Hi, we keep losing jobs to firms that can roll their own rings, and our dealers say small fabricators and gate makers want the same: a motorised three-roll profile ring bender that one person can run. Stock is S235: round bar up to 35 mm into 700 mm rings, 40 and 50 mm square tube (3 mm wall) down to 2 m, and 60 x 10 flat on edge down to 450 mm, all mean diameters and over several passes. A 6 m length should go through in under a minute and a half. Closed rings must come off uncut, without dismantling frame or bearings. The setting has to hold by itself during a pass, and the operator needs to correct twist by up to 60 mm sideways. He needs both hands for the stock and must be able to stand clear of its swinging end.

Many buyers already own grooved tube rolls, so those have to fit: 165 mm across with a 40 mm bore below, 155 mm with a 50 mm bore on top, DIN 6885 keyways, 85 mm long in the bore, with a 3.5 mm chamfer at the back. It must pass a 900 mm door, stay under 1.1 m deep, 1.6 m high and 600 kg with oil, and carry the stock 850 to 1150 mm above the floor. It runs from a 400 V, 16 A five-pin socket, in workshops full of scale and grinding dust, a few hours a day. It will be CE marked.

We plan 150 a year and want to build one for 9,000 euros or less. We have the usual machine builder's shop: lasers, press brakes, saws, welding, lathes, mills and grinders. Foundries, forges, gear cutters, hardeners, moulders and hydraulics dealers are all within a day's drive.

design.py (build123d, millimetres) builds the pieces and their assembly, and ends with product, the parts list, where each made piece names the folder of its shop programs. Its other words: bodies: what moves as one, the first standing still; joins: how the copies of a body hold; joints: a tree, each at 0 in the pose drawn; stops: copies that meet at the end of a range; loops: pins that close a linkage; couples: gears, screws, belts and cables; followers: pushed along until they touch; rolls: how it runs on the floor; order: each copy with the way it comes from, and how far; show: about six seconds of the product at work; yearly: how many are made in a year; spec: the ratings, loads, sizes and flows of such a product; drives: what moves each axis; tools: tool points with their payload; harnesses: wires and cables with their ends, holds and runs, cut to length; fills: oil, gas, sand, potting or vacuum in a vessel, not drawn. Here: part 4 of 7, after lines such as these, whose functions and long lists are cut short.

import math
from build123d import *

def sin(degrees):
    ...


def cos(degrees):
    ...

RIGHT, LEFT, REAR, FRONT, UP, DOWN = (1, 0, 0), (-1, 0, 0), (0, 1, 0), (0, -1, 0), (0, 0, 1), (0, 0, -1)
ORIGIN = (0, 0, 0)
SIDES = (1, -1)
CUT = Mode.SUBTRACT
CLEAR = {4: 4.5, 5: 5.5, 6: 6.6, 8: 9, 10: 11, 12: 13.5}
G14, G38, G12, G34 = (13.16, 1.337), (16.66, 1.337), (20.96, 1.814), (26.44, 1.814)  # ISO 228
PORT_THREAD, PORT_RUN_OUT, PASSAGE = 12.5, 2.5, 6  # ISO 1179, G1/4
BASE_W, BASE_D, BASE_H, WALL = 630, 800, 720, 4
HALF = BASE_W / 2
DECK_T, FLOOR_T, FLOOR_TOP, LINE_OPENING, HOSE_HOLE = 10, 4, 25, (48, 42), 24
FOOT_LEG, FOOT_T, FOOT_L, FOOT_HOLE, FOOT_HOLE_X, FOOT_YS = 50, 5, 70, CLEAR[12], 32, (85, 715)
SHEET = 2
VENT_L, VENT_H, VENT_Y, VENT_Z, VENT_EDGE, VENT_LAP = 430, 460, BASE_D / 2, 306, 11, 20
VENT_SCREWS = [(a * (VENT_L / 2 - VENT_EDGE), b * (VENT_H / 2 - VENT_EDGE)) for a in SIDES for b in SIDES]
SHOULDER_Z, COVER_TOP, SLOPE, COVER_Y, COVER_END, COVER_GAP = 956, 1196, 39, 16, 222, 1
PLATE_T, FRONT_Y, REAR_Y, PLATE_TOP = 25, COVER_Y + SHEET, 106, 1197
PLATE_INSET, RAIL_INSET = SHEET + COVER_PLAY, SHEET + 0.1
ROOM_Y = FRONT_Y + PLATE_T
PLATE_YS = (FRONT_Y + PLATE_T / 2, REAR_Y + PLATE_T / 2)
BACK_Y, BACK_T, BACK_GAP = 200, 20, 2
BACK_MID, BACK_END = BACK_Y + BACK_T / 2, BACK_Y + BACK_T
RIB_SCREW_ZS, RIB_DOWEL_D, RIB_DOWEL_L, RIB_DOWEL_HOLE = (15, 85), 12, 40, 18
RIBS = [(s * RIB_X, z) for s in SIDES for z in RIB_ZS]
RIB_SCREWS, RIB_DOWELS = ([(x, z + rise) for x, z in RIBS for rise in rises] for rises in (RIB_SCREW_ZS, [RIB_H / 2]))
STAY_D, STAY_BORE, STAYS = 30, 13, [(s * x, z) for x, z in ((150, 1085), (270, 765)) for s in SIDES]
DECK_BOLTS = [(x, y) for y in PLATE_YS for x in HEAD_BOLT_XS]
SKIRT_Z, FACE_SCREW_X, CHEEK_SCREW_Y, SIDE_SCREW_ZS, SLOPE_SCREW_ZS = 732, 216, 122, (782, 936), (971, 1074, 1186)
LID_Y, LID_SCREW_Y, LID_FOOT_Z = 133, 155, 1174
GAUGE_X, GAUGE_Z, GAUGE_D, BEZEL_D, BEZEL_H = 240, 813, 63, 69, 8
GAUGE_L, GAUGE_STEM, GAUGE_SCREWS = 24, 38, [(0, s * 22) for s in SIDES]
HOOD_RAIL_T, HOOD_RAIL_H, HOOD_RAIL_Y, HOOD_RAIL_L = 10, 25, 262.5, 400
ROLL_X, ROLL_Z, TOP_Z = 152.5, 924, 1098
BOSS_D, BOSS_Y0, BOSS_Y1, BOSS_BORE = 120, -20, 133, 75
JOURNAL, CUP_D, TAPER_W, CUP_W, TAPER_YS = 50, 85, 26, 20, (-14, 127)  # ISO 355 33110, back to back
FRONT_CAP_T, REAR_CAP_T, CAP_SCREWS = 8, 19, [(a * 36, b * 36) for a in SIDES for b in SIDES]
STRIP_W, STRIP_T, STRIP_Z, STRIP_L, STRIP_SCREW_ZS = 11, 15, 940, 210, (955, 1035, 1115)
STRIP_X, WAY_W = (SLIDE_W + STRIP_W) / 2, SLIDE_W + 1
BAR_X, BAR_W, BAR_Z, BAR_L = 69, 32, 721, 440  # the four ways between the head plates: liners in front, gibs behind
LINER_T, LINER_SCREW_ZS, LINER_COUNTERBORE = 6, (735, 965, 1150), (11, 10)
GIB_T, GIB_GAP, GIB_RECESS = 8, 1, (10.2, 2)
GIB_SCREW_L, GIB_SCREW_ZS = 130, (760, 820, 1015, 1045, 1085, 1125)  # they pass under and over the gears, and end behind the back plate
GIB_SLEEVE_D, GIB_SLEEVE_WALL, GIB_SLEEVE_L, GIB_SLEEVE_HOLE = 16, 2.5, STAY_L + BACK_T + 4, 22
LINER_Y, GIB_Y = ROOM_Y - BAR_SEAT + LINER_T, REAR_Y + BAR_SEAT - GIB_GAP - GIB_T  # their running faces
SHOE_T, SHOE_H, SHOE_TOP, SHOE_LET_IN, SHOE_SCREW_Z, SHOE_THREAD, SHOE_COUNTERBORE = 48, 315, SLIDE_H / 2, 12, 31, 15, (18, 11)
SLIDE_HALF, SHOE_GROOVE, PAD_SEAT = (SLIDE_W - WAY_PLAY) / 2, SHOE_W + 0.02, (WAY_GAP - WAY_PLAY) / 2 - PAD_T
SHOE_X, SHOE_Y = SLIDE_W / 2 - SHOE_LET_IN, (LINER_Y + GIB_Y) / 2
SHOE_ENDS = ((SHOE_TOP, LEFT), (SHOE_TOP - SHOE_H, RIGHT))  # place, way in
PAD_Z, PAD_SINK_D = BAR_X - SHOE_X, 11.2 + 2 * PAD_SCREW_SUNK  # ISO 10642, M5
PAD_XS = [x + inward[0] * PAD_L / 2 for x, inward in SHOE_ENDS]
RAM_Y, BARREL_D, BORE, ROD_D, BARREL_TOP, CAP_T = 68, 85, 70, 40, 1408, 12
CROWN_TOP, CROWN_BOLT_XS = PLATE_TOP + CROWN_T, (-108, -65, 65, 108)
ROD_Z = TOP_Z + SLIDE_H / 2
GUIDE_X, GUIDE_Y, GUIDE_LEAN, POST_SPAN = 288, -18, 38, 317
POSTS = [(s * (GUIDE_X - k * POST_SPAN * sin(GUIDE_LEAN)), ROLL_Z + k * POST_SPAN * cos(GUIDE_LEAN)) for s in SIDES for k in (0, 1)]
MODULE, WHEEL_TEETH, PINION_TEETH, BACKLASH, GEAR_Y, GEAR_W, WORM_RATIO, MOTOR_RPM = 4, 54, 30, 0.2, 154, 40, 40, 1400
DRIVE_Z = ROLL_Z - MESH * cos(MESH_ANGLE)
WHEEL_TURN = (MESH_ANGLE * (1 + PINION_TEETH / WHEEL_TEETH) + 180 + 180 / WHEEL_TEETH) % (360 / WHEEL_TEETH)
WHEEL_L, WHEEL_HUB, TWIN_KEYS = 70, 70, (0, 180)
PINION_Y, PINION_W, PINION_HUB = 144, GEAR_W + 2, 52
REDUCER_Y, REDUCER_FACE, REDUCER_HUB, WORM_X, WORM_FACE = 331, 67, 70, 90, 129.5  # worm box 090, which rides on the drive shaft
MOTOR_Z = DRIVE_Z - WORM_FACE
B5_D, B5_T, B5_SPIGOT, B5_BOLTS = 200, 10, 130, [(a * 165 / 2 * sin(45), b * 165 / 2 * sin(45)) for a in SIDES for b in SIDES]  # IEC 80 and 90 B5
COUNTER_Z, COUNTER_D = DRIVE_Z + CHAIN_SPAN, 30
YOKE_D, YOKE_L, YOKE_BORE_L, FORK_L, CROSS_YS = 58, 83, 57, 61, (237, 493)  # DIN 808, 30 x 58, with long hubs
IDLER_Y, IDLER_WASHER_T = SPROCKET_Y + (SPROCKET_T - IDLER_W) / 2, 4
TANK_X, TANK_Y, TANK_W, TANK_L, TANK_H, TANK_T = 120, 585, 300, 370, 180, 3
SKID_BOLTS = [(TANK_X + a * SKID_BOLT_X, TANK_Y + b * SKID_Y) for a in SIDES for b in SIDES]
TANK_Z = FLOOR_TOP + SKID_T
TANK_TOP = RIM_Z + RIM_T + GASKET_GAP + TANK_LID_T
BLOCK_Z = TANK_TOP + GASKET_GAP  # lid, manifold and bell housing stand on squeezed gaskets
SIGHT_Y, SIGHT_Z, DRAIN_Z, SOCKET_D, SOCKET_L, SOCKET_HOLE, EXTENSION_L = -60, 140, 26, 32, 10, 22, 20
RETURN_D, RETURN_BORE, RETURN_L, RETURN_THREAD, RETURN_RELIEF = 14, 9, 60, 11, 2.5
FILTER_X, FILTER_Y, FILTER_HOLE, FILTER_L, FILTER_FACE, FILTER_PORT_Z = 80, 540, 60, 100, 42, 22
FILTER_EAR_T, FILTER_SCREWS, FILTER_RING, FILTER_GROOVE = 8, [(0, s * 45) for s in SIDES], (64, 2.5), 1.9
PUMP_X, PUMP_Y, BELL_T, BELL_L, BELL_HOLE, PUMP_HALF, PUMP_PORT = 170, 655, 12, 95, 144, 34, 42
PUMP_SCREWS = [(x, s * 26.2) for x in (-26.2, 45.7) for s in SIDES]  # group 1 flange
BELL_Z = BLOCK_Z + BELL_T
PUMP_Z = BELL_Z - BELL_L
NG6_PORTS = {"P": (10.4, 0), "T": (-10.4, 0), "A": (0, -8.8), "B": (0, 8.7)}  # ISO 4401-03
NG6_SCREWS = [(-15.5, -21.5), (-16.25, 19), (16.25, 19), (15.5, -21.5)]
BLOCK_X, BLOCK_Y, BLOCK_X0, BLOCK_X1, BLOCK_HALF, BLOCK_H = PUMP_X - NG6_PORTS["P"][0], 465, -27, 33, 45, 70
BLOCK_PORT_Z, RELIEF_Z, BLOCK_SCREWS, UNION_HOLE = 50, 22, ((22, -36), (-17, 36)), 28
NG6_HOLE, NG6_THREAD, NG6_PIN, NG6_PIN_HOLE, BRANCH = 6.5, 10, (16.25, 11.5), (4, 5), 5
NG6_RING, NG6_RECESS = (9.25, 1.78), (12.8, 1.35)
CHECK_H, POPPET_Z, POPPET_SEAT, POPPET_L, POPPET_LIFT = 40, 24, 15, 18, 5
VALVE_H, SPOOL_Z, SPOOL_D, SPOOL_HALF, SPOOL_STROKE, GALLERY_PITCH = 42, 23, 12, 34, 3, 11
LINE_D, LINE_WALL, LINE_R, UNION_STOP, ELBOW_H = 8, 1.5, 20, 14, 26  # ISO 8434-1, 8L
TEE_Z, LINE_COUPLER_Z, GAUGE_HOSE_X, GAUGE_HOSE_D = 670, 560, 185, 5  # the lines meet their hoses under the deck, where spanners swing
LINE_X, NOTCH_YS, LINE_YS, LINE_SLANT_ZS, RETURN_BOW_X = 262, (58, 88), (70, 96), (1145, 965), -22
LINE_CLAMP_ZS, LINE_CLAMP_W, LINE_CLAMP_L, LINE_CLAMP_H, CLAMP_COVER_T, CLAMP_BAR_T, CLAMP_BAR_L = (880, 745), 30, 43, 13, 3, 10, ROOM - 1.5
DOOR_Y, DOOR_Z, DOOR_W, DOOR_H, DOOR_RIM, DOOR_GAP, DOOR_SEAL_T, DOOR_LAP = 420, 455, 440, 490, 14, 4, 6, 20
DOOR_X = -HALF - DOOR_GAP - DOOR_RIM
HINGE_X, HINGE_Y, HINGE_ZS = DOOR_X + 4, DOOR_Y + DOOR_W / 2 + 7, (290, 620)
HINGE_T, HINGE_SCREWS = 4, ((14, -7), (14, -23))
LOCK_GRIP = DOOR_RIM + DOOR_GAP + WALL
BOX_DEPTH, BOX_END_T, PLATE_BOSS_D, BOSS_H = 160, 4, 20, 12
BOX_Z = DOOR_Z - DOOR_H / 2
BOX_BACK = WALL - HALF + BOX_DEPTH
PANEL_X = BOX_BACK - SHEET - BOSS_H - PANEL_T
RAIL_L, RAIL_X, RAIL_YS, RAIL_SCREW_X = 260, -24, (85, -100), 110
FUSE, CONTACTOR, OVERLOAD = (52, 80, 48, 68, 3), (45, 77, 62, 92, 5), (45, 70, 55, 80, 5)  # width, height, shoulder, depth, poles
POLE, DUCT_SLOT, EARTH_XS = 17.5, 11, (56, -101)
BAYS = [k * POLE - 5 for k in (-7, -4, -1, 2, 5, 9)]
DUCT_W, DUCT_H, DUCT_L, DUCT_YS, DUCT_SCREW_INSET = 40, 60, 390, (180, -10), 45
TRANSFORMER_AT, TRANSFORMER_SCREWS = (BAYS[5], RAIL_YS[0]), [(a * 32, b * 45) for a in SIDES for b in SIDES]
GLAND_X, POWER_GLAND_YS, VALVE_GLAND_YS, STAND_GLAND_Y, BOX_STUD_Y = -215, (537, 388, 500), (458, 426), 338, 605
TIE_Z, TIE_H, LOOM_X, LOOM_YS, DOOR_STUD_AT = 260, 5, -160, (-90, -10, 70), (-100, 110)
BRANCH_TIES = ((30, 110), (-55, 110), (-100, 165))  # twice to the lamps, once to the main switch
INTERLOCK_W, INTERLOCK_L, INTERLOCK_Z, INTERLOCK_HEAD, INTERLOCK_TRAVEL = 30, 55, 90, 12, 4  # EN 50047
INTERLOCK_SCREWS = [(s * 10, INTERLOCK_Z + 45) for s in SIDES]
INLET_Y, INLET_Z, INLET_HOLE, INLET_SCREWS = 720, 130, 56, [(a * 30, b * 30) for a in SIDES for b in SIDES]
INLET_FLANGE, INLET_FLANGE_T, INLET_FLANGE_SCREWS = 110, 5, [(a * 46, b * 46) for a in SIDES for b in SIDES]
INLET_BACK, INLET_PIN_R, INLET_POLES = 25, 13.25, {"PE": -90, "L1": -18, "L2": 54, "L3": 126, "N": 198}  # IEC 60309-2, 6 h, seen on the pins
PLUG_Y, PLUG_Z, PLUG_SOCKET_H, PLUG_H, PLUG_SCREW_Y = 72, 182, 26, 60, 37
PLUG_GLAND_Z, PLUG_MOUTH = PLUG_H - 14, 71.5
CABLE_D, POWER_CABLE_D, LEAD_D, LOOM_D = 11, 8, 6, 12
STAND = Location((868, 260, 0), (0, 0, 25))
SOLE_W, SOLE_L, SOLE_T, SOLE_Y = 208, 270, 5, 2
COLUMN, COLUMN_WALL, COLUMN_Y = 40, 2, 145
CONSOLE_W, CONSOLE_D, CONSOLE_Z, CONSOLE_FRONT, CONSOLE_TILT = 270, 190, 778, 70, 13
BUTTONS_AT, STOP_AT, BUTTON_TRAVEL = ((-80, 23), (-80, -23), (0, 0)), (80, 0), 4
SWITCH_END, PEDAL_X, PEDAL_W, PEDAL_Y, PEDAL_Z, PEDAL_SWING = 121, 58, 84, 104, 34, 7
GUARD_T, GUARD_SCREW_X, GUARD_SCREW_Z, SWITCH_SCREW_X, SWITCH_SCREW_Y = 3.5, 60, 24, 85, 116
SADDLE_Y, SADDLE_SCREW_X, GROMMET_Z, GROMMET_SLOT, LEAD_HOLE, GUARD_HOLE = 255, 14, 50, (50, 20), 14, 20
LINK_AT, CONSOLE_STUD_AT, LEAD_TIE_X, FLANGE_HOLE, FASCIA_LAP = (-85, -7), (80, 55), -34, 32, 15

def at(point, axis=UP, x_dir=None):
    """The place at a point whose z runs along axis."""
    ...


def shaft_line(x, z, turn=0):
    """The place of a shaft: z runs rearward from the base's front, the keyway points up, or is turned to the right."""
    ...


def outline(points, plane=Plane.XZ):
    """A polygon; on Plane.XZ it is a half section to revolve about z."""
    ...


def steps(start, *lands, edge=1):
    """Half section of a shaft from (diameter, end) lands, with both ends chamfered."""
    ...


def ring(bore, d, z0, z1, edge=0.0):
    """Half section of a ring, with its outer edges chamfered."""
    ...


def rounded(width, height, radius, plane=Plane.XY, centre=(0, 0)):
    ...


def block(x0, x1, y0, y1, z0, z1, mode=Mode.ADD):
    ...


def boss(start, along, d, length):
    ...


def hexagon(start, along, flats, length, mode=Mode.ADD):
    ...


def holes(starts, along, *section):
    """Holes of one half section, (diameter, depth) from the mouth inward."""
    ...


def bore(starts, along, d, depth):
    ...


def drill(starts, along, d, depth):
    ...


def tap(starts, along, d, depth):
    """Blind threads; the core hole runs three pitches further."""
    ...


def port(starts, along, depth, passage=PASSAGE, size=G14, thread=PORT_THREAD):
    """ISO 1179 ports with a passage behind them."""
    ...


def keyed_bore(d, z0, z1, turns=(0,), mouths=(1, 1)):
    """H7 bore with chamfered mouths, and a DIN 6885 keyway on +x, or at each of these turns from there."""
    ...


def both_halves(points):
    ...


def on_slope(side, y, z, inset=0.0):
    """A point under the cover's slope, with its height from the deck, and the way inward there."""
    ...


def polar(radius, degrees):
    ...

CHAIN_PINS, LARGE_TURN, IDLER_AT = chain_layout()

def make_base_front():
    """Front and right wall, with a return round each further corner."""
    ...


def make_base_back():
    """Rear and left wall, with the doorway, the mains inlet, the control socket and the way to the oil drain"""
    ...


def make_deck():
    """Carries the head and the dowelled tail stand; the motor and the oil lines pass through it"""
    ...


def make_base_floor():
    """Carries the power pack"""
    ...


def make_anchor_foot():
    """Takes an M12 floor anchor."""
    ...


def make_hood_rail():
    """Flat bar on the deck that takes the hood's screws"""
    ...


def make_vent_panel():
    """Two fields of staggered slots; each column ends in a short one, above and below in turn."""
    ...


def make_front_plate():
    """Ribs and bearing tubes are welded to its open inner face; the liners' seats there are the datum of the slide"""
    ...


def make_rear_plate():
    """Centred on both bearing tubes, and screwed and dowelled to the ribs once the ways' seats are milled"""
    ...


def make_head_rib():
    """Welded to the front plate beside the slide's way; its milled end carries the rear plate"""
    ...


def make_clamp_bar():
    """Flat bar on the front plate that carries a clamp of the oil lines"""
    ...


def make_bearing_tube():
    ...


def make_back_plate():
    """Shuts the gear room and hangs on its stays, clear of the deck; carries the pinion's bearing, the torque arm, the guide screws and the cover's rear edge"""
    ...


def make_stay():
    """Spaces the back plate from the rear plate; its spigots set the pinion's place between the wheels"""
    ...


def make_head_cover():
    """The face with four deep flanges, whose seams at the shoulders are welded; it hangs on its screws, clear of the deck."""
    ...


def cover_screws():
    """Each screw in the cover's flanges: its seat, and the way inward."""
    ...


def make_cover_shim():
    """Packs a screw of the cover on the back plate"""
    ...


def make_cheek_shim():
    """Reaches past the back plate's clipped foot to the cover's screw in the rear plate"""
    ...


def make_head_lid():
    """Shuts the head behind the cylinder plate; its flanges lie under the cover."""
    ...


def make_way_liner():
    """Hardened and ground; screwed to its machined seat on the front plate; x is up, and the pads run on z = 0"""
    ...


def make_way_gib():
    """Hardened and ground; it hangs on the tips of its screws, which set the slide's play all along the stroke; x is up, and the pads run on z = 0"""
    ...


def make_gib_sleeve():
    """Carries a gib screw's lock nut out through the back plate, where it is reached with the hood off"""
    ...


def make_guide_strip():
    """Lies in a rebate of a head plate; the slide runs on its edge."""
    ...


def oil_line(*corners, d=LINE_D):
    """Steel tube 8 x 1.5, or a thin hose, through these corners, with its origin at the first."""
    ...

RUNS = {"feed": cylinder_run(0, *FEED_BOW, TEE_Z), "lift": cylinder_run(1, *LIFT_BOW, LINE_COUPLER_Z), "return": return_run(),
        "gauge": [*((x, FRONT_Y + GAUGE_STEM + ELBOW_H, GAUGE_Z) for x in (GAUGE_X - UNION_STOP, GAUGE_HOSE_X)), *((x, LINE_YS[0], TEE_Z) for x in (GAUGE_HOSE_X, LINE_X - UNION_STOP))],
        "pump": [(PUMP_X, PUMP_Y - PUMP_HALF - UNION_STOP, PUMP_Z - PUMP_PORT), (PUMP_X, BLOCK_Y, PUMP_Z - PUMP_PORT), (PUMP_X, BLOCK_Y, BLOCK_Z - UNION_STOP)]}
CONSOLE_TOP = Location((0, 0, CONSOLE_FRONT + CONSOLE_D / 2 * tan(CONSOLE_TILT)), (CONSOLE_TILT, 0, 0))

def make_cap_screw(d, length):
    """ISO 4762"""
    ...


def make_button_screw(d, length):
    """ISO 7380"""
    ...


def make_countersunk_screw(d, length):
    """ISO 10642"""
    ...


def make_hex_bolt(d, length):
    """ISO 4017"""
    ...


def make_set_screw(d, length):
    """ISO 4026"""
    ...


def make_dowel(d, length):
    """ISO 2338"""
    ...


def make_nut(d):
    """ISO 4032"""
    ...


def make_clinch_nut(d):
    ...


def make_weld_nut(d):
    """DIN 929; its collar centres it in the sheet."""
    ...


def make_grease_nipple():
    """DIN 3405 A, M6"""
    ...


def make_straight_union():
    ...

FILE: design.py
def make_gauge_union():
    """The gauge hose's elbow, with a swivel nut, and a ferrule toward +x."""
    with BuildPart() as part:
        hexagon(ORIGIN, UP, 19, 16)
        block(-6, 6, -6, 6, 16, ELBOW_H + 6)
        boss((0, 0, ELBOW_H), RIGHT, 8, 2 * UNION_STOP)
        bore([ORIGIN], UP, G14[0], 12)
        bore([ORIGIN], UP, 3, ELBOW_H + 2)
        bore([(0, 0, ELBOW_H)], RIGHT, 2, UNION_STOP)
        bore([(UNION_STOP, 0, ELBOW_H)], RIGHT, GAUGE_HOSE_D, UNION_STOP)
    return part.part


def make_gauge_hose():
    """DN2, from the gauge's elbow down through the deck to its standpipe in the tee"""
    end = Vector(RUNS["gauge"][-1]) - Vector(RUNS["gauge"][0])
    with BuildPart() as part:
        add(oil_line(*RUNS["gauge"], d=GAUGE_HOSE_D))
        boss(end, LEFT, LINE_D, 38)
        bore([end], LEFT, GAUGE_HOSE_D - 2 * LINE_WALL, 38)
    return part.part


HOSE_STARTS = [Vector(BLOCK_X + x, BLOCK_Y + y - UNION_STOP, BLOCK_Z + BLOCK_PORT_Z) for x, y in ((0, -BLOCK_HALF), (BLOCK_X1 + ELBOW_H, NG6_PORTS["B"][1]))]


def make_hose(k):
    """DN6 with standpipe ends, forward from the manifold and up to its line"""
    end = Vector(LINE_X, LINE_YS[k], (TEE_Z, LINE_COUPLER_Z)[k] - UNION_STOP) - HOSE_STARTS[k]
    with BuildPart() as part:
        with BuildLine():
            Bezier((0, -55, 0), (0, 0.7 * end.Y, 0), (end.X, end.Y, 0.2 * end.Z), end - Vector(0, 0, 55))
        with BuildSketch(Plane.XZ.offset(55)):
            Circle(6.5)
            Circle(3.2, mode=CUT)
        sweep()
        for start, along in ((Vector(ORIGIN), Vector(FRONT)), (end, Vector(DOWN))):
            boss(start, along, LINE_D, 28)
            boss(start + along * 28, along, 17, 30)
            bore([start], along, 5, 58)
    return part.part


def make_line_clamp():
    """One half of a twin clamp; the tubes run along x at z = 0, and the halves stay apart so that they squeeze"""
    with BuildPart() as part:
        extrude(rounded(LINE_CLAMP_W, LINE_CLAMP_L, 2, Plane.XY.offset(LINE_CLAMP_H)), LINE_CLAMP_H - 0.3, dir=DOWN)
        bore([(-LINE_CLAMP_W / 2, y - sum(LINE_YS) / 2, 0) for y in LINE_YS], RIGHT, LINE_D, LINE_CLAMP_W)
        bore([ORIGIN], UP, CLEAR[8], LINE_CLAMP_H)
    return part.part


def make_clamp_cover():
    with BuildPart() as part:
        extrude(rounded(LINE_CLAMP_W, LINE_CLAMP_L - 1, 2), CLAMP_COVER_T, dir=UP)
        bore([ORIGIN], UP, CLEAR[8], CLAMP_COVER_T)
    return part.part


def make_plug(size, flats):
    """DIN 906, flush in its thread."""
    with BuildPart() as part:
        boss(ORIGIN, DOWN, size[0], 8)
        hexagon(ORIGIN, DOWN, flats, 4, CUT)
    return part.part


def make_gauge_case():
    """EN 837-1, size 63, with its stem at the back; the bezel lies on z = 0."""
    with BuildPart() as part:
        boss(ORIGIN, UP, BEZEL_D, BEZEL_H)
        fillet(part.edges().sort_by(Axis.Z)[-1], 3.5)
        boss(ORIGIN, DOWN, GAUGE_D, GAUGE_L)
        hexagon(ORIGIN, DOWN, 14, GAUGE_STEM)
        boss(ORIGIN, DOWN, G14[0], GAUGE_STEM + 12)
        holes([(0, 0, BEZEL_H)], DOWN, (59, 0), (56, 2), (58, 2), (58, 4), (56, 4), (56, 9), (58, 9), (58, 10), (0, 10))
        bore([(0, 0, -GAUGE_STEM - 12)], UP, 3, 20)
        tap([(x, y, -GAUGE_L) for x, y in GAUGE_SCREWS], UP, 4, 7)
    return part.part


def make_gauge_clamp():
    """Bears on the front plate's inner face and draws the bezel onto its outer one"""
    with BuildPart() as part:
        with BuildSketch():
            RectangleRounded(26, GAUGE_D + 17, 3)
            Circle(9, mode=CUT)
            with Locations(*GAUGE_SCREWS):
                Circle(CLEAR[4] / 2, mode=CUT)
        extrude(amount=SHEET)
    return part.part


def make_gauge_dial():
    with BuildPart() as part:
        boss(ORIGIN, UP, 58, 1)
        with BuildSketch(Plane.XY.offset(1)):
            with PolarLocations(25, 26, -45, 270, endpoint=True):
                Rectangle(3, 0.5)
            with PolarLocations(23.5, 6, -45, 270, endpoint=True):
                Rectangle(6, 1)
        extrude(amount=-0.3, mode=CUT)
        bore([ORIGIN], UP, 2, 1)
        for s in SIDES:
            boss((s * 5, -12, 1), UP, 3.5, 0.6)
    return part.part


def make_gauge_hand():
    with BuildPart() as part:
        with BuildSketch(Plane.XY.offset(2)):
            Polygon((-10, -2.5), (24, -0.4), (24, 0.4), (-10, 2.5), align=None)
            Circle(3.5)
        extrude(amount=0.8)
        boss(ORIGIN, UP, 1.95, 2)
    return part.part


def make_bell_housing():
    """IEC 80 B5 above, group 1 pump below."""
    with BuildPart() as part:
        revolve(outline([(B5_SPIGOT / 2, 0), (B5_D / 2, 0), (B5_D / 2, -BELL_T), (70, -BELL_T), (62, -BELL_L), (12.7, -BELL_L), (12.7, 10 - BELL_L),
                         (56, 10 - BELL_L), (62, -4), (B5_SPIGOT / 2, -4)]), Axis.Z)
        bore([(x, y, 0) for x, y in B5_BOLTS], DOWN, CLEAR[10], BELL_T)
        bore([(x, y, -BELL_L) for x, y in PUMP_SCREWS], UP, 6, 10)
    return part.part


def make_pump():
    with BuildPart() as part:
        extrude(rounded(88, 2 * PUMP_HALF, 8, centre=(9.75, 0)), 16, dir=DOWN)
        extrude(rounded(72, 2 * PUMP_HALF, 28, Plane.XY.offset(-16), (9.75, 0)), 64, dir=DOWN)
        boss((0, -PUMP_HALF, -PUMP_PORT), REAR, 28, 2 * PUMP_HALF)
        boss(ORIGIN, UP, 25.4, 4)
        bore([(0, 0, 4)], DOWN, 13.1, 24)
        bore([(0, 0, -20)], UP, 19.1, 10)
        bore([(x, y, 0) for x, y in PUMP_SCREWS], DOWN, 7, 16)
        holes([(0, -PUMP_HALF, -PUMP_PORT)], REAR, (G14[0], 0), (G14[0], 13), (8, 13), (8, 2 * PUMP_HALF - 13), (G38[0], 2 * PUMP_HALF - 13), (G38[0], 2 * PUMP_HALF), (0, 2 * PUMP_HALF))
    return part.part


def make_coupling():
    """Jaw coupling 19, with heights from the pump's face."""
    with BuildPart() as part:
        revolve(steps(13, (40, 40), (38, 52), (40, 79)), Axis.Z)
        keyed_bore(12, 13, 38)
        keyed_bore(19, 54, 79)
    return part.part


def make_strainer():
    """With its elbow: the thread is along z, the basket hangs toward -x."""
    with BuildPart() as part:
        boss(ORIGIN, DOWN, G38[0], 12)
        block(-11, 11, -11, 11, 0, 41)
        boss((0, 0, 30), LEFT, 18, 30)
        boss((-24, 0, 30), LEFT, 46, 36)
        bore([(0, 0, -12)], UP, 11, 48)
        bore([(0, 0, 30)], LEFT, 10, 60)
    return part.part


def make_return_filter():
    """Tank-top filter: the head stands on z = 0 with its port toward -x, and the element comes out under the screwed cap"""
    with BuildPart() as part:
        revolve(steps(-FILTER_L, (24, 12 - FILTER_L), (FILTER_HOLE - 1, 0), (74, 40), (66, 50)), Axis.Z)
        hexagon((0, 0, 50), UP, 22, 8)
        with BuildSketch():
            SlotCenterPoint((0, 0), FILTER_SCREWS[0], 16)
        extrude(amount=FILTER_EAR_T)
        boss((0, 0, FILTER_PORT_Z), LEFT, 26, FILTER_FACE)
        bore([(x, y, 0) for x, y in FILTER_SCREWS], UP, CLEAR[6], FILTER_EAR_T)
        revolve(ring(FILTER_RING[0] - 1, FILTER_RING[0] + 6, 0, FILTER_GROOVE), Axis.Z, mode=CUT)
        port([(-FILTER_FACE, 0, FILTER_PORT_Z)], RIGHT, FILTER_FACE, RETURN_BORE)
        port([(0, 0, -FILTER_L)], UP, FILTER_L + FILTER_PORT_Z + 5, RETURN_BORE)
    return part.part


def make_breather():
    with BuildPart() as part:
        revolve(steps(-12, (G34[0], 0), (34, 12), (47, 34), edge=1.5), Axis.Z)
        bore([(0, 0, -12)], UP, 16, 24)
        bore([(-17, 0, 8)], RIGHT, 4, 34)
    return part.part


def make_sight_glass():
    with BuildPart() as part:
        boss(ORIGIN, DOWN, G12[0], 10)
        hexagon(ORIGIN, UP, 27, 7)
        bore([(0, 0, 7)], DOWN, 16, 2)
    return part.part


def make_drain_extension():
    """Brings the drain plug out to the rear wall"""
    with BuildPart() as part:
        revolve(steps(-SOCKET_L, (G12[0], 0), (26.5, EXTENSION_L), edge=0.5), Axis.Z)
        bore([(0, 0, EXTENSION_L)], DOWN, G12[0], PORT_THREAD)
        hexagon((0, 0, EXTENSION_L), DOWN, 12, EXTENSION_L + SOCKET_L, CUT)
    return part.part


def make_relief_valve():
    with BuildPart() as part:
        revolve(steps(-27.5, (12.65, -21), (11, -11), (19.05, 0), (18, 40), (8, 58), edge=0.5), Axis.Z)
        hexagon(ORIGIN, UP, 24, 10)
        hexagon((0, 0, 40), UP, 13, 6)
    return part.part


def valve_face(height):
    """The underside of an NG6 valve: recesses for four O-rings, the locating pin and the screw holes"""
    bore([(x, y, 0) for x, y in NG6_PORTS.values()], UP, *NG6_RECESS)
    bore([(x, y, 0) for x, y in NG6_SCREWS], UP, CLEAR[5], height)
    boss((*NG6_PIN, 0), DOWN, 3, 3)


def make_check_valve():
    """P and T pass straight through; A and B pass a poppet each, which pressure in the other line unseats"""
    with BuildPart() as part:
        block(-23, 23, -30, 30, 0, CHECK_H)
        for s, name in zip(SIDES, "BA"):
            out, (x, y) = (0, s, 0), NG6_PORTS[name]
            hexagon((0, s * 30, POPPET_Z), out, 22, 12)
            holes([(0, s * POPPET_SEAT, POPPET_Z)], out, (10, 0), (12, 1), (16, 1), (16, 13), (8, 13), (8, POPPET_L + POPPET_LIFT), (0, POPPET_L + POPPET_LIFT))
            bore([(0, s * 5, POPPET_Z)], out, 10, POPPET_SEAT - 5)
            bore([(x, y, POPPET_Z)], UP, PASSAGE, CHECK_H - POPPET_Z)
            bore([(x, y, 0), (x, s * 20, 4)], UP, PASSAGE, 14)
            bore([(x, y, 8)], out, BRANCH, 11)
        bore([(*NG6_PORTS[name], 0) for name in "PT"], UP, PASSAGE, CHECK_H)
        drill([(*NG6_PIN, CHECK_H)], DOWN, *NG6_PIN_HOLE)
        valve_face(CHECK_H)
    return part.part


def make_check_poppet():
    """Its cone lies in the seat from z = 0; the stem is drilled, so that the load presses it shut"""
    with BuildPart() as part:
        revolve(outline([(0, -1), (4, -1), (6, 1), (6, 3), (3.98, 3), (3.98, POPPET_L), (2, POPPET_L), (2, 4), (0, 4)]), Axis.Z)
        bore([(-4, 0, 6)], RIGHT, 2, 8)
    return part.part


def make_solenoid_valve():
    """Galleries T, A, P, B and T lie along the spool's bore, with a coil at each end"""
    with BuildPart() as part:
        block(-23, 23, -35, 35, 0, VALVE_H)
        for s in SIDES:
            boss((0, s * 35, SPOOL_Z), (0, s, 0), 44, 52)
            boss((0, s * 87, SPOOL_Z), (0, s, 0), 28, 15)
            block(-55, -17, s * 42, s * 70, SPOOL_Z - 14, SPOOL_Z + 14)
        bore([(0, -SPOOL_HALF - SPOOL_STROKE, SPOOL_Z)], REAR, SPOOL_D, 2 * (SPOOL_HALF + SPOOL_STROKE))
        bore([(0, k * GALLERY_PITCH - SPOOL_STROKE, SPOOL_Z) for k in range(-2, 3)], REAR, 20, 2 * SPOOL_STROKE)
        for name, depth in (("P", SPOOL_Z + 3), ("T", 9), ("A", 15), ("B", 15)):
            bore([(*NG6_PORTS[name], 0)], UP, NG6_HOLE, depth)
        bore([(-8, -2 * GALLERY_PITCH, 7)], REAR, BRANCH, 4 * GALLERY_PITCH)
        bore([(-7.5, s * 2 * GALLERY_PITCH, 4) for s in SIDES], UP, NG6_HOLE, 15)
        valve_face(VALVE_H)
    return part.part


def make_valve_spool():
    """Drawn centred: its two lands leave all ports open to T, so the pump idles and both poppets seat"""
    d, neck, land = SPOOL_D - 0.04, SPOOL_D / 2, SPOOL_STROKE / 2
    middle = [size for s in (-1, 1) for size in ((neck, s * GALLERY_PITCH - land), (d, s * GALLERY_PITCH + land))]
    with BuildPart() as part:
        revolve(steps(-SPOOL_HALF, (d, 6 - SPOOL_HALF), *middle, (neck, SPOOL_HALF - 6), (d, SPOOL_HALF), edge=0.5), Axis.Z)
    return part.part


# ---------------------------------------------------------------- bought: switchgear and controls

def make_din_rail():
    """EN 60715, 35 x 7.5"""
    with BuildPart() as part:
        extrude(outline(both_halves([(13.5, 0), (13.5, 6.5), (17.5, 6.5), (17.5, 7.5), (12.5, 7.5), (12.5, 1)]), Plane.YZ), RAIL_L / 2, both=True)
        bore([(s * RAIL_SCREW_X, 0, 0) for s in SIDES], UP, CLEAR[5], 1)
    return part.part


def make_rail_device(width, height, shoulder, depth, poles):
    """A fuse holder, contactor or terminal strip on its rail: a nose between two rows of screw terminals."""
    with BuildPart() as part:
        extrude(outline(both_halves([(17.5, 7.5), (17.5, 6.5), (17, 6.5), (17.5, 4.5), (height / 2, 4.5), (height / 2, shoulder), (height / 4, shoulder), (height / 4, depth)]), Plane.YZ), width / 2, both=True)
        bore([((k - (poles - 1) / 2) * width / poles, s * 0.38 * height, shoulder) for k in range(poles) for s in SIDES], DOWN, min(6, width / poles - 1.5), 5)
    return part.part


def make_overload_relay():
    with BuildPart() as part:
        add(make_rail_device(*OVERLOAD))
        boss((-10, 0, 80), UP, 12, 2)
        boss((12, 0, 80), UP, 7, 4)
    return part.part


def make_transformer():
    with BuildPart() as part:
        block(-42, 42, -52, 52, 0, 2)
        block(-42, 42, -22, 22, 2, 72)
        extrude(rounded(54, 76, 10, Plane.XY.offset(16)), 42, dir=UP)
        block(-20, 20, -48, 48, 28, 46)
        bore([(x, y, 0) for x, y in TRANSFORMER_SCREWS], UP, CLEAR[5], 2)
    return part.part


def make_interlock_switch():
    """As it stands on its bracket: the cable entry faces the mounting plate, the plunger the door."""
    top = INTERLOCK_Z + INTERLOCK_L
    with BuildPart() as part:
        extrude(rounded(INTERLOCK_W, INTERLOCK_W, 1, Plane.XY.offset(INTERLOCK_Z)), INTERLOCK_L, dir=UP)
        boss((0, 0, top), UP, 20, INTERLOCK_HEAD)
        holes([(0, 0, top + INTERLOCK_HEAD)], DOWN, (8, 0), (8, INTERLOCK_HEAD - INTERLOCK_TRAVEL), (12, INTERLOCK_HEAD - INTERLOCK_TRAVEL), (12, INTERLOCK_HEAD + 5), (0, INTERLOCK_HEAD + 5))
        bore([(-INTERLOCK_W / 2, y, z) for y, z in INTERLOCK_SCREWS], RIGHT, CLEAR[4], INTERLOCK_W)
    return part.part


def make_interlock_plunger():
    """Drawn pressed in by the shut door, with overtravel to spare."""
    top = INTERLOCK_Z + INTERLOCK_L
    with BuildPart() as part:
        revolve(steps(top - 3, (11.9, top), (7.9, PANEL_X - DOOR_X - SHEET)), Axis.Z)
    return part.part


def make_wire_duct(length, branch=False):
    """With its cover; the fingers are broken out where another duct branches off."""
    with BuildPart() as part:
        block(-length / 2, length / 2, -DUCT_W / 2, DUCT_W / 2, 0, DUCT_H)
        block(-length / 2, length / 2, 2 - DUCT_W / 2, DUCT_W / 2 - 2, 2, DUCT_H - 2, CUT)
        with Locations((BAYS[2] + POLE if branch else 0, 0, 35)):
            with GridLocations(POLE, 0, int(length / POLE) - 1, 1):
                Box(DUCT_SLOT, DUCT_W, 42, mode=CUT)
        if branch:
            block(4 - length / 2, DUCT_W - 4 - length / 2, -DUCT_W, DUCT_W, 14, 56, CUT)
        holes([(s * (length / 2 - DUCT_SCREW_INSET), 0, 0) for s in SIDES], UP, (CLEAR[5], 0), (CLEAR[5], 2), (12, 2), (12, DUCT_H), (0, DUCT_H))
    return part.part


def make_tie_mount():
    with BuildPart() as part:
        extrude(rounded(28, 28, 2), 1.5, dir=UP)
        block(-4, 4, -5, 5, 0, TIE_H)
        block(-4, 4, -2.7, 2.7, 1.5, 3.5, CUT)
    return part.part


def make_earth_stud():
    """ISO 13918 PT, M6 x 16"""
    with BuildPart() as part:
        revolve(steps(0, (11, 1), (6, 16), edge=0.4), Axis.Z)
    return part.part


def make_cable_gland(cable):
    """M20 x 1.5"""
    with BuildPart() as part:
        revolve(steps(-8, (20, 0), (19, 26)), Axis.Z)
        hexagon(ORIGIN, UP, 24, 4)
        hexagon((0, 0, 9), UP, 24, 12)
        bore([(0, 0, -8)], UP, cable, 34)
    return part.part


def make_mains_inlet():
    """IEC 60309, 16 A, five poles."""
    with BuildPart() as part:
        extrude(rounded(75, 75, 6), 6, dir=UP)
        boss(ORIGIN, DOWN, 52, INLET_BACK)
        boss(ORIGIN, UP, 62, 55)
        bore([(0, 0, 55)], DOWN, 56, 37)
        for pole, angle in INLET_POLES.items():
            boss(polar(INLET_PIN_R, angle) + Vector(0, 0, 18), UP, 7 if pole == "PE" else 5, 35)
        bore([(x, y, 0) for x, y in INLET_SCREWS], UP, CLEAR[5], 6)
    return part.part


def make_control_socket():
    with BuildPart() as part:
        extrude(rounded(30, 85, 4), 4, dir=UP)
        extrude(rounded(30, 60, 4), PLUG_SOCKET_H, dir=UP)
        extrude(rounded(18, 50, 2), 12, dir=DOWN)
        extrude(rounded(20, 50, 2, Plane.XY.offset(PLUG_SOCKET_H)), 12, dir=DOWN, mode=CUT)
        bore([(0, s * PLUG_SCREW_Y, 0) for s in SIDES], UP, CLEAR[4], 4)
        for s in SIDES:  # sprung catches
            catch = [(30, -14), (32.5, -14), (32.5, 12), (31.6, 12), (30.8, 8), (31.6, 8), (31.6, -12), (30, -12)]
            extrude(outline([(s * y, PLUG_SOCKET_H + z) for y, z in catch], Plane.YZ), 6, both=True)
    return part.part


def make_control_plug():
    """Ribbed hood with its gland pointing down."""
    with BuildPart() as part:
        extrude(rounded(36, 63, 4), PLUG_H, dir=UP)
        extrude(rounded(20, 50, 2), 12, dir=DOWN)
        with Locations(*[(s * 18, 0, PLUG_H - 7 * k) for s in SIDES for k in range(1, 6)]):
            Box(2, 48, 3, mode=CUT)
        boss((0, -PLUG_MOUTH, PLUG_GLAND_Z), REAR, 21, 40)
        hexagon((0, -31.5, PLUG_GLAND_Z), FRONT, 24, 6)
        hexagon((0, -47, PLUG_GLAND_Z), FRONT, 26, 20)
        for s in SIDES:  # notches for the socket's catches
            block(-7, 7, s * 30.5, s * 31.5, 8, 13, CUT)
    return part.part


def make_hinge_leaf():
    """The half on the wall, with the pin; the wall lies toward +x."""
    with BuildPart() as part:
        boss(ORIGIN, DOWN, 12, 30)
        block(0, -HALF - HINGE_X, -2, 4, -30, 0)
        block(-HALF - HINGE_X - HINGE_T, -HALF - HINGE_X, -2, 22, -30, 0)
        bore([(0, y, z) for y, z in HINGE_SCREWS], RIGHT, CLEAR[5], -HALF - HINGE_X)
        boss(ORIGIN, UP, 6.9, 22)
    return part.part


def make_hinge_knuckle():
    with BuildPart() as part:
        boss(ORIGIN, UP, 12, 30)
        block(0, 5, DOOR_Y + DOOR_W / 2 - HINGE_Y, 0, 0, 30)
        bore([ORIGIN], UP, 7, 23)
    return part.part


def make_door_seal():
    with BuildPart() as part:
        with BuildSketch():
            RectangleRounded(DOOR_W + 6, DOOR_H + 6, 3)
            RectangleRounded(DOOR_W - 10, DOOR_H - 10, 1, mode=CUT)
        extrude(amount=DOOR_SEAL_T)
    return part.part


def make_lock_body():
    with BuildPart() as part:
        revolve(steps(-LOCK_GRIP, (22, 0), (28, 4)), Axis.Z)
        holes([(0, 0, 4)], DOWN, (18, 0), (18, 10), (12, 10), (12, 30), (0, 30))
    return part.part


def make_lock_insert():
    with BuildPart() as part:
        boss((0, 0, -LOCK_GRIP), UP, 11.9, LOCK_GRIP - 6)
        boss((0, 0, -6), UP, 17.8, 2)
        block(-4, 4, -4, 4, -LOCK_GRIP - 3.5, 3)
        bore([(0, 0, -LOCK_GRIP - 3.5)], UP, 5, 11)
    return part.part


def make_lock_cam():
    with BuildPart() as part:
        with BuildSketch():
            SlotCenterPoint((13, 0), (26, 0), 18)
            Rectangle(8.05, 8.05, mode=CUT)
        extrude(amount=-4)
        chamfer(part.faces().sort_by(Axis.Z)[-1].outer_wire().edges(), 2.5)  # the ramp draws the door onto its seal
    return part.part


def make_ring_nut():
    """M22 x 1"""
    with BuildPart() as part:
        hexagon(ORIGIN, DOWN, 27, 5)
        bore([ORIGIN], DOWN, 22, 5)
    return part.part


def make_contact_block(width, height, depth):
    """Screwed on a 22 mm head from behind the panel."""
    with BuildPart() as part:
        extrude(rounded(width, height, 3), depth, dir=DOWN)
        bore([ORIGIN], DOWN, 22, 14)
    return part.part


def make_switch_head():
    with BuildPart() as part:
        extrude(rounded(66, 66, 6), 8, dir=UP)
        boss(ORIGIN, DOWN, 22, 14)
        bore([(0, 0, 8)], DOWN, 10, 18)
    return part.part


def make_switch_knob():
    with BuildPart() as part:
        revolve(steps(-10, (9.9, 8), (48, 16)), Axis.Z)
        extrude(rounded(12, 56, 5, Plane.XY.offset(16)), 18, dir=UP)
        bore([(-6, 16, 25)], RIGHT, 8, 12)  # for a padlock
    return part.part


def make_lamp():
    with BuildPart() as part:
        revolve(steps(-40, (22, 0), (29, 5), (24, 13), edge=2), Axis.Z)
    return part.part


def make_button_head():
    with BuildPart() as part:
        revolve(steps(-14, (22, 0), (29.5, 9), edge=0.5), Axis.Z)
        holes([(0, 0, 9)], DOWN, (23, 0), (23, 7), (10, 7), (10, 21), (0, 21))
    return part.part


def make_button_ring():
    with BuildPart() as part:
        revolve(outline([(11.5, 9), (14.25, 9), (14.25, 11), (13, 12.5), (11.5, 12.5)]), Axis.Z)
    return part.part


def make_button_cap():
    with BuildPart() as part:
        revolve(steps(-7, (9.9, 2 + BUTTON_TRAVEL), (22.8, 13), edge=0.6), Axis.Z)
    return part.part


def make_stop_head():
    with BuildPart() as part:
        revolve(steps(-14, (22, 0.5), (29.5, 3), (27, 9), edge=0.5), Axis.Z)
        bore([(0, 0, 9)], DOWN, 10, 21)
    return part.part


def make_stop_mushroom():
    with BuildPart() as part:
        with BuildSketch(Plane.XZ):
            with BuildLine():
                Polyline((0, 30), (0, -7), (4.95, -7), (4.95, 9 + BUTTON_TRAVEL), (13.7, 9 + BUTTON_TRAVEL), (13.7, 8), (15, 8), (15, 22), (20, 23), (20, 26))
                ThreePointArc((20, 26), (19.4, 27.4), (18, 28.2))
                TangentArc((0, 30), (18, 28.2), tangent=(1, 0))
            make_face()
        revolve(axis=Axis.Z)
    return part.part


def make_foot_switch():
    """Base of the twin switch, in the stand's frame: tray, back, cheeks, middle rib and the two switch housings."""
    half, deck = SOLE_W / 2, SOLE_T + 5
    with BuildPart() as part:
        extrude(rounded(SOLE_W, SWITCH_END - SOLE_Y, 8, Plane.XY.offset(SOLE_T), (0, (SWITCH_END + SOLE_Y) / 2)), deck - SOLE_T, dir=UP)
        block(-half, half, SWITCH_END - 10, SWITCH_END, SOLE_T, 35)
        extrude(outline([(22, deck), (24, 26), (32, 31), (SWITCH_END, 31), (SWITCH_END, deck)], Plane.YZ), 3.5, both=True)
        boss((-half, PEDAL_Y, PEDAL_Z), RIGHT, 5, SOLE_W)
        for s in SIDES:
            extrude(outline([(20, deck), (PEDAL_Y - 10, 39), (SWITCH_END, 39), (SWITCH_END, deck)], Plane.YZ.offset(s * half)), 3, dir=(-s, 0, 0))
            extrude(rounded(50, 45, 4, Plane.XY.offset(deck), (s * PEDAL_X, 72)), 14, dir=UP)
            extrude(rounded(20, 14, 3, Plane.XY.offset(deck), (s * PEDAL_X, 27)), 8, dir=UP)
            block(s * PEDAL_X - 11, s * PEDAL_X + 11, SOLE_Y, 18, deck - 1.5, deck, CUT)
        bore([(s * (half - 9), SOLE_Y + 9, deck) for s in SIDES], DOWN, 5, deck - SOLE_T)
        tap([(s * SWITCH_SCREW_X, SWITCH_SCREW_Y, SOLE_T) for s in SIDES], UP, 5, 9)
        bore([(s * GUARD_SCREW_X, SWITCH_END, GUARD_SCREW_Z) for s in SIDES], FRONT, 5, 8)
    return part.part


def make_pedal():
    """About its pin, which runs along x: tread with rounded edges and pips, a safety tongue that the toe pushes back, and its catch below."""
    half, toe = PEDAL_W / 2, 4 - PEDAL_Y
    with BuildPart() as part:
        extrude(rounded(PEDAL_W, 6 - toe, 5, Plane.XY.offset(4), (0, (toe + 6) / 2)), 9, dir=UP)
        fillet(part.edges().group_by(Axis.Z)[-1], 2)
        block(-11, 11, toe + 23, toe + 55, 9, 13, CUT)
        extrude(outline([(toe + 23, 9), (toe + 27, 9), (toe + 40, 33), (toe + 47, 37), (toe + 46, 40), (toe + 37, 35)], Plane.YZ), 9, both=True)
        block(-12, 12, toe + 10, toe + 16, -3, 4)
        block(-8, 8, toe + 11, toe + 15, -12, -3)
        for s in SIDES:
            boss((s * (half - 2), 0, 0), (-s, 0, 0), 12, 8)
            boss((s * (half - 6), toe + 6, 13), UP, 4, 1)
            boss((s * 27, toe + 8, 4), DOWN, 4, 6)
        bore([(-half, 0, 0)], RIGHT, 5.1, PEDAL_W)
    return part.part


def make_console_terminal():
    with BuildPart() as part:
        block(-10, 10, -12, 12, 0, 15)
        bore([(s * 5, 8 * k, 15) for s in SIDES for k in (-1, 0, 1)], DOWN, 5, 3)
    return part.part


def make_cable_saddle():
    with BuildPart() as part:
        with BuildSketch(Plane.XZ):
            Rectangle(2 * SADDLE_SCREW_X + 10, 1.5, align=(Align.CENTER, Align.MIN))
            SlotCenterToCenter(CABLE_D, CABLE_D + 3, rotation=90)
            SlotCenterToCenter(CABLE_D, CABLE_D, rotation=90, mode=CUT)
            Rectangle(50, 20, align=(Align.CENTER, Align.MAX), mode=CUT)
        extrude(amount=6, both=True)
        bore([(s * SADDLE_SCREW_X, 0, 0) for s in SIDES], UP, CLEAR[4], 1.5)
    return part.part


def make_grommet():
    with BuildPart() as part:
        with BuildSketch():
            SlotOverall(50, 20)
        extrude(amount=-COLUMN_WALL)
        with BuildSketch(Plane.XY, Plane.XY.offset(-COLUMN_WALL - 1.5)):
            SlotOverall(51.5, 21.5)
        extrude(amount=1.5)
        with BuildSketch():
            SlotOverall(46, 16)
        extrude(amount=5, both=True, mode=CUT)
    return part.part


def make_round_grommet(hole, wall, lip):
    """Keeps a cable off the edge of a hole"""
    with BuildPart() as part:
        revolve(ring(hole - 3, hole + 2 * lip, -wall - 2, 2, 0.5), Axis.Z)
        revolve(ring(hole, hole + 2 * lip, -wall, 0), Axis.Z, mode=CUT)
    return part.part


# ---------------------------------------------------------------- places

FLIP = Rot(180, 0, 0)
AXES = [(ROLL_X, ROLL_Z), (-ROLL_X, ROLL_Z), (0, TOP_Z)]  # right, left, top
HOUSINGS = [shaft_line(x, z) for x, z in AXES]
SHAFTS = [shaft_line(x, z, turn) for (x, z), turn in zip(AXES, (WHEEL_TURN, -WHEEL_TURN, 90))]
LOWER, TOP, SLIDE = SHAFTS[:2], SHAFTS[2], HOUSINGS[2]
DRIVE, COUNTER = shaft_line(0, DRIVE_Z), shaft_line(0, COUNTER_Z, 90)
TAPERS = [Pos(Z=TAPER_YS[0]), Pos(Z=TAPER_YS[1]) * FLIP]
CAPS = [Pos(Z=BOSS_Y0 - FRONT_CAP_T), Pos(Z=BOSS_Y1 + REAR_CAP_T) * FLIP]
CROSSES = [Vector(0, CROSS_YS[0], TOP_Z), Vector(0, CROSS_YS[1], COUNTER_Z)]
CARDAN_WAY = (CROSSES[0] - CROSSES[1]).normalized()
CARDAN_PIN = CARDAN_WAY.cross(Vector(RIGHT))
YOKES = [TOP * Pos(Z=CROSS_YS[0]) * FLIP, COUNTER * Pos(Z=CROSS_YS[1])]
END_WASHERS = [*(shaft * Pos(Z=GEAR_Y + WHEEL_L) for shaft in LOWER), DRIVE * Pos(Z=PINION_Y) * FLIP]
RETAINER = DRIVE * Pos(Z=BACK_Y) * FLIP
TENSIONER, TORQUE_ARM = DRIVE * Pos(IDLER_AT.X, IDLER_AT.Y, IDLER_Y), at((0, REDUCER_Y - REDUCER_FACE, DRIVE_Z), FRONT, LEFT)
SHOES = [at((s * SHOE_X, SHOE_Y, TOP_Z), (s, 0, 0)) for s in SIDES]
PADS = [shoe * at((x, s * k * PAD_SEAT, PAD_Z), (0, s * k, 0)) for s in SIDES for k, shoe in zip(SIDES, SHOES) for x in PAD_XS]  # the front ones first
WIPERS = [shoe * at((x, 0, SHOE_T / 2), inward) * FLIP for x, inward in SHOE_ENDS for shoe in SHOES]
STRIPS = [at((s * STRIP_X, y, STRIP_Z), out) for y, out in ((FRONT_Y, FRONT), (REAR_Y + PLATE_T, REAR)) for s in SIDES]
GIB_SCREWS = [shaft_line(s * BAR_X, z) for s in SIDES for z in GIB_SCREW_ZS]
COVER_SHIMS, CHEEK_SHIMS = ([at(point + inward * SHEET * (1 + (point.Z > LID_FOOT_Z)), inward, REAR) for point, inward in cover_screws() if point.Y == y]
                            for y in (BACK_MID, CHEEK_SCREW_Y))
ROD_SEAT = at((0, RAM_Y, ROD_Z), UP, FRONT)

GUIDE_WAYS = [Vector(-s * sin(GUIDE_LEAN), 0, cos(GUIDE_LEAN)) for s in SIDES]
EYES = [at((x, GUIDE_Y, z), GUIDE_WAYS[k // 2] * SIDES[k % 2], REAR) for k, (x, z) in enumerate(POSTS)]
CROWN_BOLTS = [Pos(x, y, CROWN_TOP) for y in PLATE_YS for x in CROWN_BOLT_XS]
MOTOR, PUMP_MOTOR = Pos(WORM_X, REDUCER_Y, MOTOR_Z) * Rot(0, 0, 180), Pos(PUMP_X, PUMP_Y, BELL_Z) * Rot(0, 180, 0)
PUMP, MANIFOLD, FILTER = Pos(PUMP_X, PUMP_Y, PUMP_Z), Pos(BLOCK_X, BLOCK_Y, BLOCK_Z), Pos(FILTER_X, FILTER_Y, TANK_TOP)
CHECK, VALVE = MANIFOLD * Pos(Z=BLOCK_H), MANIFOLD * Pos(Z=BLOCK_H + CHECK_H)
POPPETS, SPOOL = [CHECK * at((0, -s * POPPET_SEAT, POPPET_Z), (0, -s, 0)) for s in SIDES], VALVE * at((0, 0, SPOOL_Z), FRONT)
LINE_CLAMPS = [at((LINE_X, sum(LINE_YS) / 2, z), RIGHT) for z in LINE_CLAMP_ZS]
SIGHT, DRAIN = at((TANK_X + TANK_W / 2, TANK_Y + SIGHT_Y, TANK_Z + SIGHT_Z), RIGHT), at((TANK_X, TANK_Y + TANK_L / 2, TANK_Z + DRAIN_Z), REAR)
GAUGE = at((GAUGE_X, FRONT_Y, GAUGE_Z), FRONT, RIGHT)
VENT = at((HALF, VENT_Y, VENT_Z), RIGHT, REAR)
DOOR, PANEL = at((DOOR_X, DOOR_Y, DOOR_Z), LEFT, FRONT), at((PANEL_X, DOOR_Y, DOOR_Z), LEFT, FRONT)
INLET, SOCKET = at((-HALF - INLET_FLANGE_T, INLET_Y, INLET_Z), LEFT, FRONT), at((-HALF, PLUG_Y, PLUG_Z), LEFT, FRONT)
INLET_BOX = INLET * Pos(Z=-INLET_FLANGE_T) * FLIP
UPPER_BAYS, LOWER_BAYS = ([PANEL * Pos(x, y) for x in BAYS] for y in RAIL_YS)
OVERLOADS, EARTHS = [LOWER_BAYS[3], LOWER_BAYS[1]], [PANEL * Pos(x, RAIL_YS[1]) for x in EARTH_XS]  # roll motor, pump motor
INTERLOCK, CONSOLE = LOWER_BAYS[5], STAND * Pos(0, COLUMN_Y, CONSOLE_Z)
TIE_MOUNTS = [*(at((BOX_BACK, y, TIE_Z), RIGHT, REAR) for y in (*POWER_GLAND_YS[1:], *VALVE_GLAND_YS)), PANEL * at((SHEET - DOOR_W / 2, LOOM_YS[0], 70), RIGHT),
              *(DOOR * Pos(LOOM_X, y, -SHEET) * FLIP for y in LOOM_YS), *(DOOR * at((x, y, -SHEET), DOWN, REAR) for x, y in BRANCH_TIES),
              CONSOLE * at((LEAD_TIE_X, LINK_AT[1], SHEET), UP, REAR)]
CONSOLE_TERMINAL = CONSOLE * Pos(*LINK_AT, SHEET)
STUDS = [Pos(GLAND_X, BOX_STUD_Y, BOX_Z + BOX_END_T), DOOR * Pos(*DOOR_STUD_AT, -SHEET) * FLIP, CONSOLE * Pos(*CONSOLE_STUD_AT, SHEET)]
FASCIA = CONSOLE * CONSOLE_TOP * Pos(Z=SHEET)
BUTTONS, STOP = [FASCIA * Pos(x, y) for x, y in BUTTONS_AT], FASCIA * Pos(*STOP_AT)
PEDALS = [STAND * Pos(s * PEDAL_X, PEDAL_Y, PEDAL_Z) for s in SIDES]

if __name__ == "__main__":
    def many(piece, places):
        return [place * piece for place in places]

    def on_each(piece, places, z):
        return many(piece, [place * Pos(Z=z) for place in places])

    cover_screw, union, clinch_nut, set_screw = make_button_screw(6, 12), make_straight_union(), make_clinch_nut(6), make_set_screw(8, 10)
    small_screw, panel_screw, nipple = make_button_screw(4, 8), make_button_screw(5, 10), make_grease_nipple()
    assembly = Compound(children=[
        make_base_front(),  # Base front-1
        make_base_back(),  # Base back-1
        Pos(Z=BASE_H) * make_deck(),  # Deck-1
        Pos(Z=FLOOR_TOP) * make_base_floor(),  # Base floor-1
        *many(make_anchor_foot(), [at((s * HALF, y, 0), UP, (s, 0, 0)) for s in SIDES for y in FOOT_YS]),  # Anchor foot
        *many(make_hood_rail(), [Pos(s * (HALF - RAIL_INSET - HOOD_RAIL_T / 2), HOOD_RAIL_Y, BASE_H) for s in SIDES]),  # Hood rail
        *many(make_weld_nut(8), [at((x, y, FLOOR_TOP - FLOOR_T), DOWN) for x, y in SKID_BOLTS]),  # Floor nut
        *many(make_weld_nut(6), [VENT * Pos(x, y, -WALL) * FLIP for x, y in VENT_SCREWS]),  # Vent nut
        VENT * make_vent_panel(),  # Vent panel-1
        *many(cover_screw, [VENT * Pos(x, y, SHEET) for x, y in VENT_SCREWS]),  # Vent screw

        Pos(0, FRONT_Y, BASE_H) * make_front_plate(),  # Front plate-1
        Pos(0, REAR_Y, BASE_H) * make_rear_plate(),  # Rear plate-1
        *many(make_head_rib(), [Pos(x, ROOM_Y, z) for x, z in RIBS]),  # Head rib
        *many(make_cap_screw(12, 45), [at((x, REAR_Y + PLATE_T, z), REAR) for x, z in RIB_SCREWS]),  # Rib screw
        *many(make_dowel(RIB_DOWEL_D, RIB_DOWEL_L), [at((x, REAR_Y + PLATE_T, z), FRONT) for x, z in RIB_DOWELS]),  # Rib dowel
        *many(make_bearing_tube(), HOUSINGS[:2]),  # Bearing tube
        *many(make_clamp_bar(), [Pos(LINE_X - LINE_CLAMP_H, ROOM_Y, z) for z in LINE_CLAMP_ZS]),  # Clamp bar
        Pos(0, BACK_Y, BASE_H) * make_back_plate(),  # Back plate-1
        *many(make_stay(), [at((x, REAR_Y + PLATE_T, z), REAR) for x, z in STAYS]),  # Stay
        *many(make_cap_screw(12, 110), [at((x, BACK_END, z), REAR) for x, z in STAYS]),  # Stay screw
        *many(make_hex_bolt(12, 30), [at((x, y, BASE_H - DECK_T), DOWN) for x, y in DECK_BOLTS]),  # Deck bolt
        *many(make_guide_strip(), STRIPS),  # Guide strip
        *many(make_countersunk_screw(4, 20), [strip * Pos(z - STRIP_Z, 0) for strip in STRIPS for z in STRIP_SCREW_ZS]),  # Strip screw
        *many(make_way_liner(), [at((s * BAR_X, LINER_Y, BAR_Z), REAR) for s in SIDES]),  # Way liner
        *many(make_cap_screw(6, 16), [at((s * BAR_X, FRONT_Y + LINER_COUNTERBORE[1], z), FRONT) for s in SIDES for z in LINER_SCREW_ZS]),  # Liner screw
        *many(make_way_gib(), [at((s * BAR_X, GIB_Y, BAR_Z), FRONT) for s in SIDES]),  # Way gib
        *on_each(make_hex_bolt(10, GIB_SCREW_L), GIB_SCREWS, GIB_Y + GIB_T - GIB_RECESS[1] + GIB_SCREW_L),  # Gib screw
        *on_each(make_gib_sleeve(), GIB_SCREWS, REAR_Y + PLATE_T),  # Gib sleeve
        *on_each(make_nut(10), GIB_SCREWS, REAR_Y + PLATE_T + GIB_SLEEVE_L),  # Gib nut

        Pos(0, COVER_Y, BASE_H) * make_head_cover(),  # Head cover-1
        *many(make_cover_shim(), COVER_SHIMS),  # Cover shim
        *many(make_cheek_shim(), CHEEK_SHIMS),  # Cheek shim
        Pos(0, LID_Y, BASE_H) * make_head_lid(),  # Head lid-1
        *many(clinch_nut, [Pos(Z=BASE_H) * at(*on_slope(s, LID_SCREW_Y, SLOPE_SCREW_ZS[-1], 2 * SHEET)) for s in SIDES]),  # Lid nut
        *many(cover_screw, [at(point, -inward) for point, inward in cover_screws()]),  # Cover screw
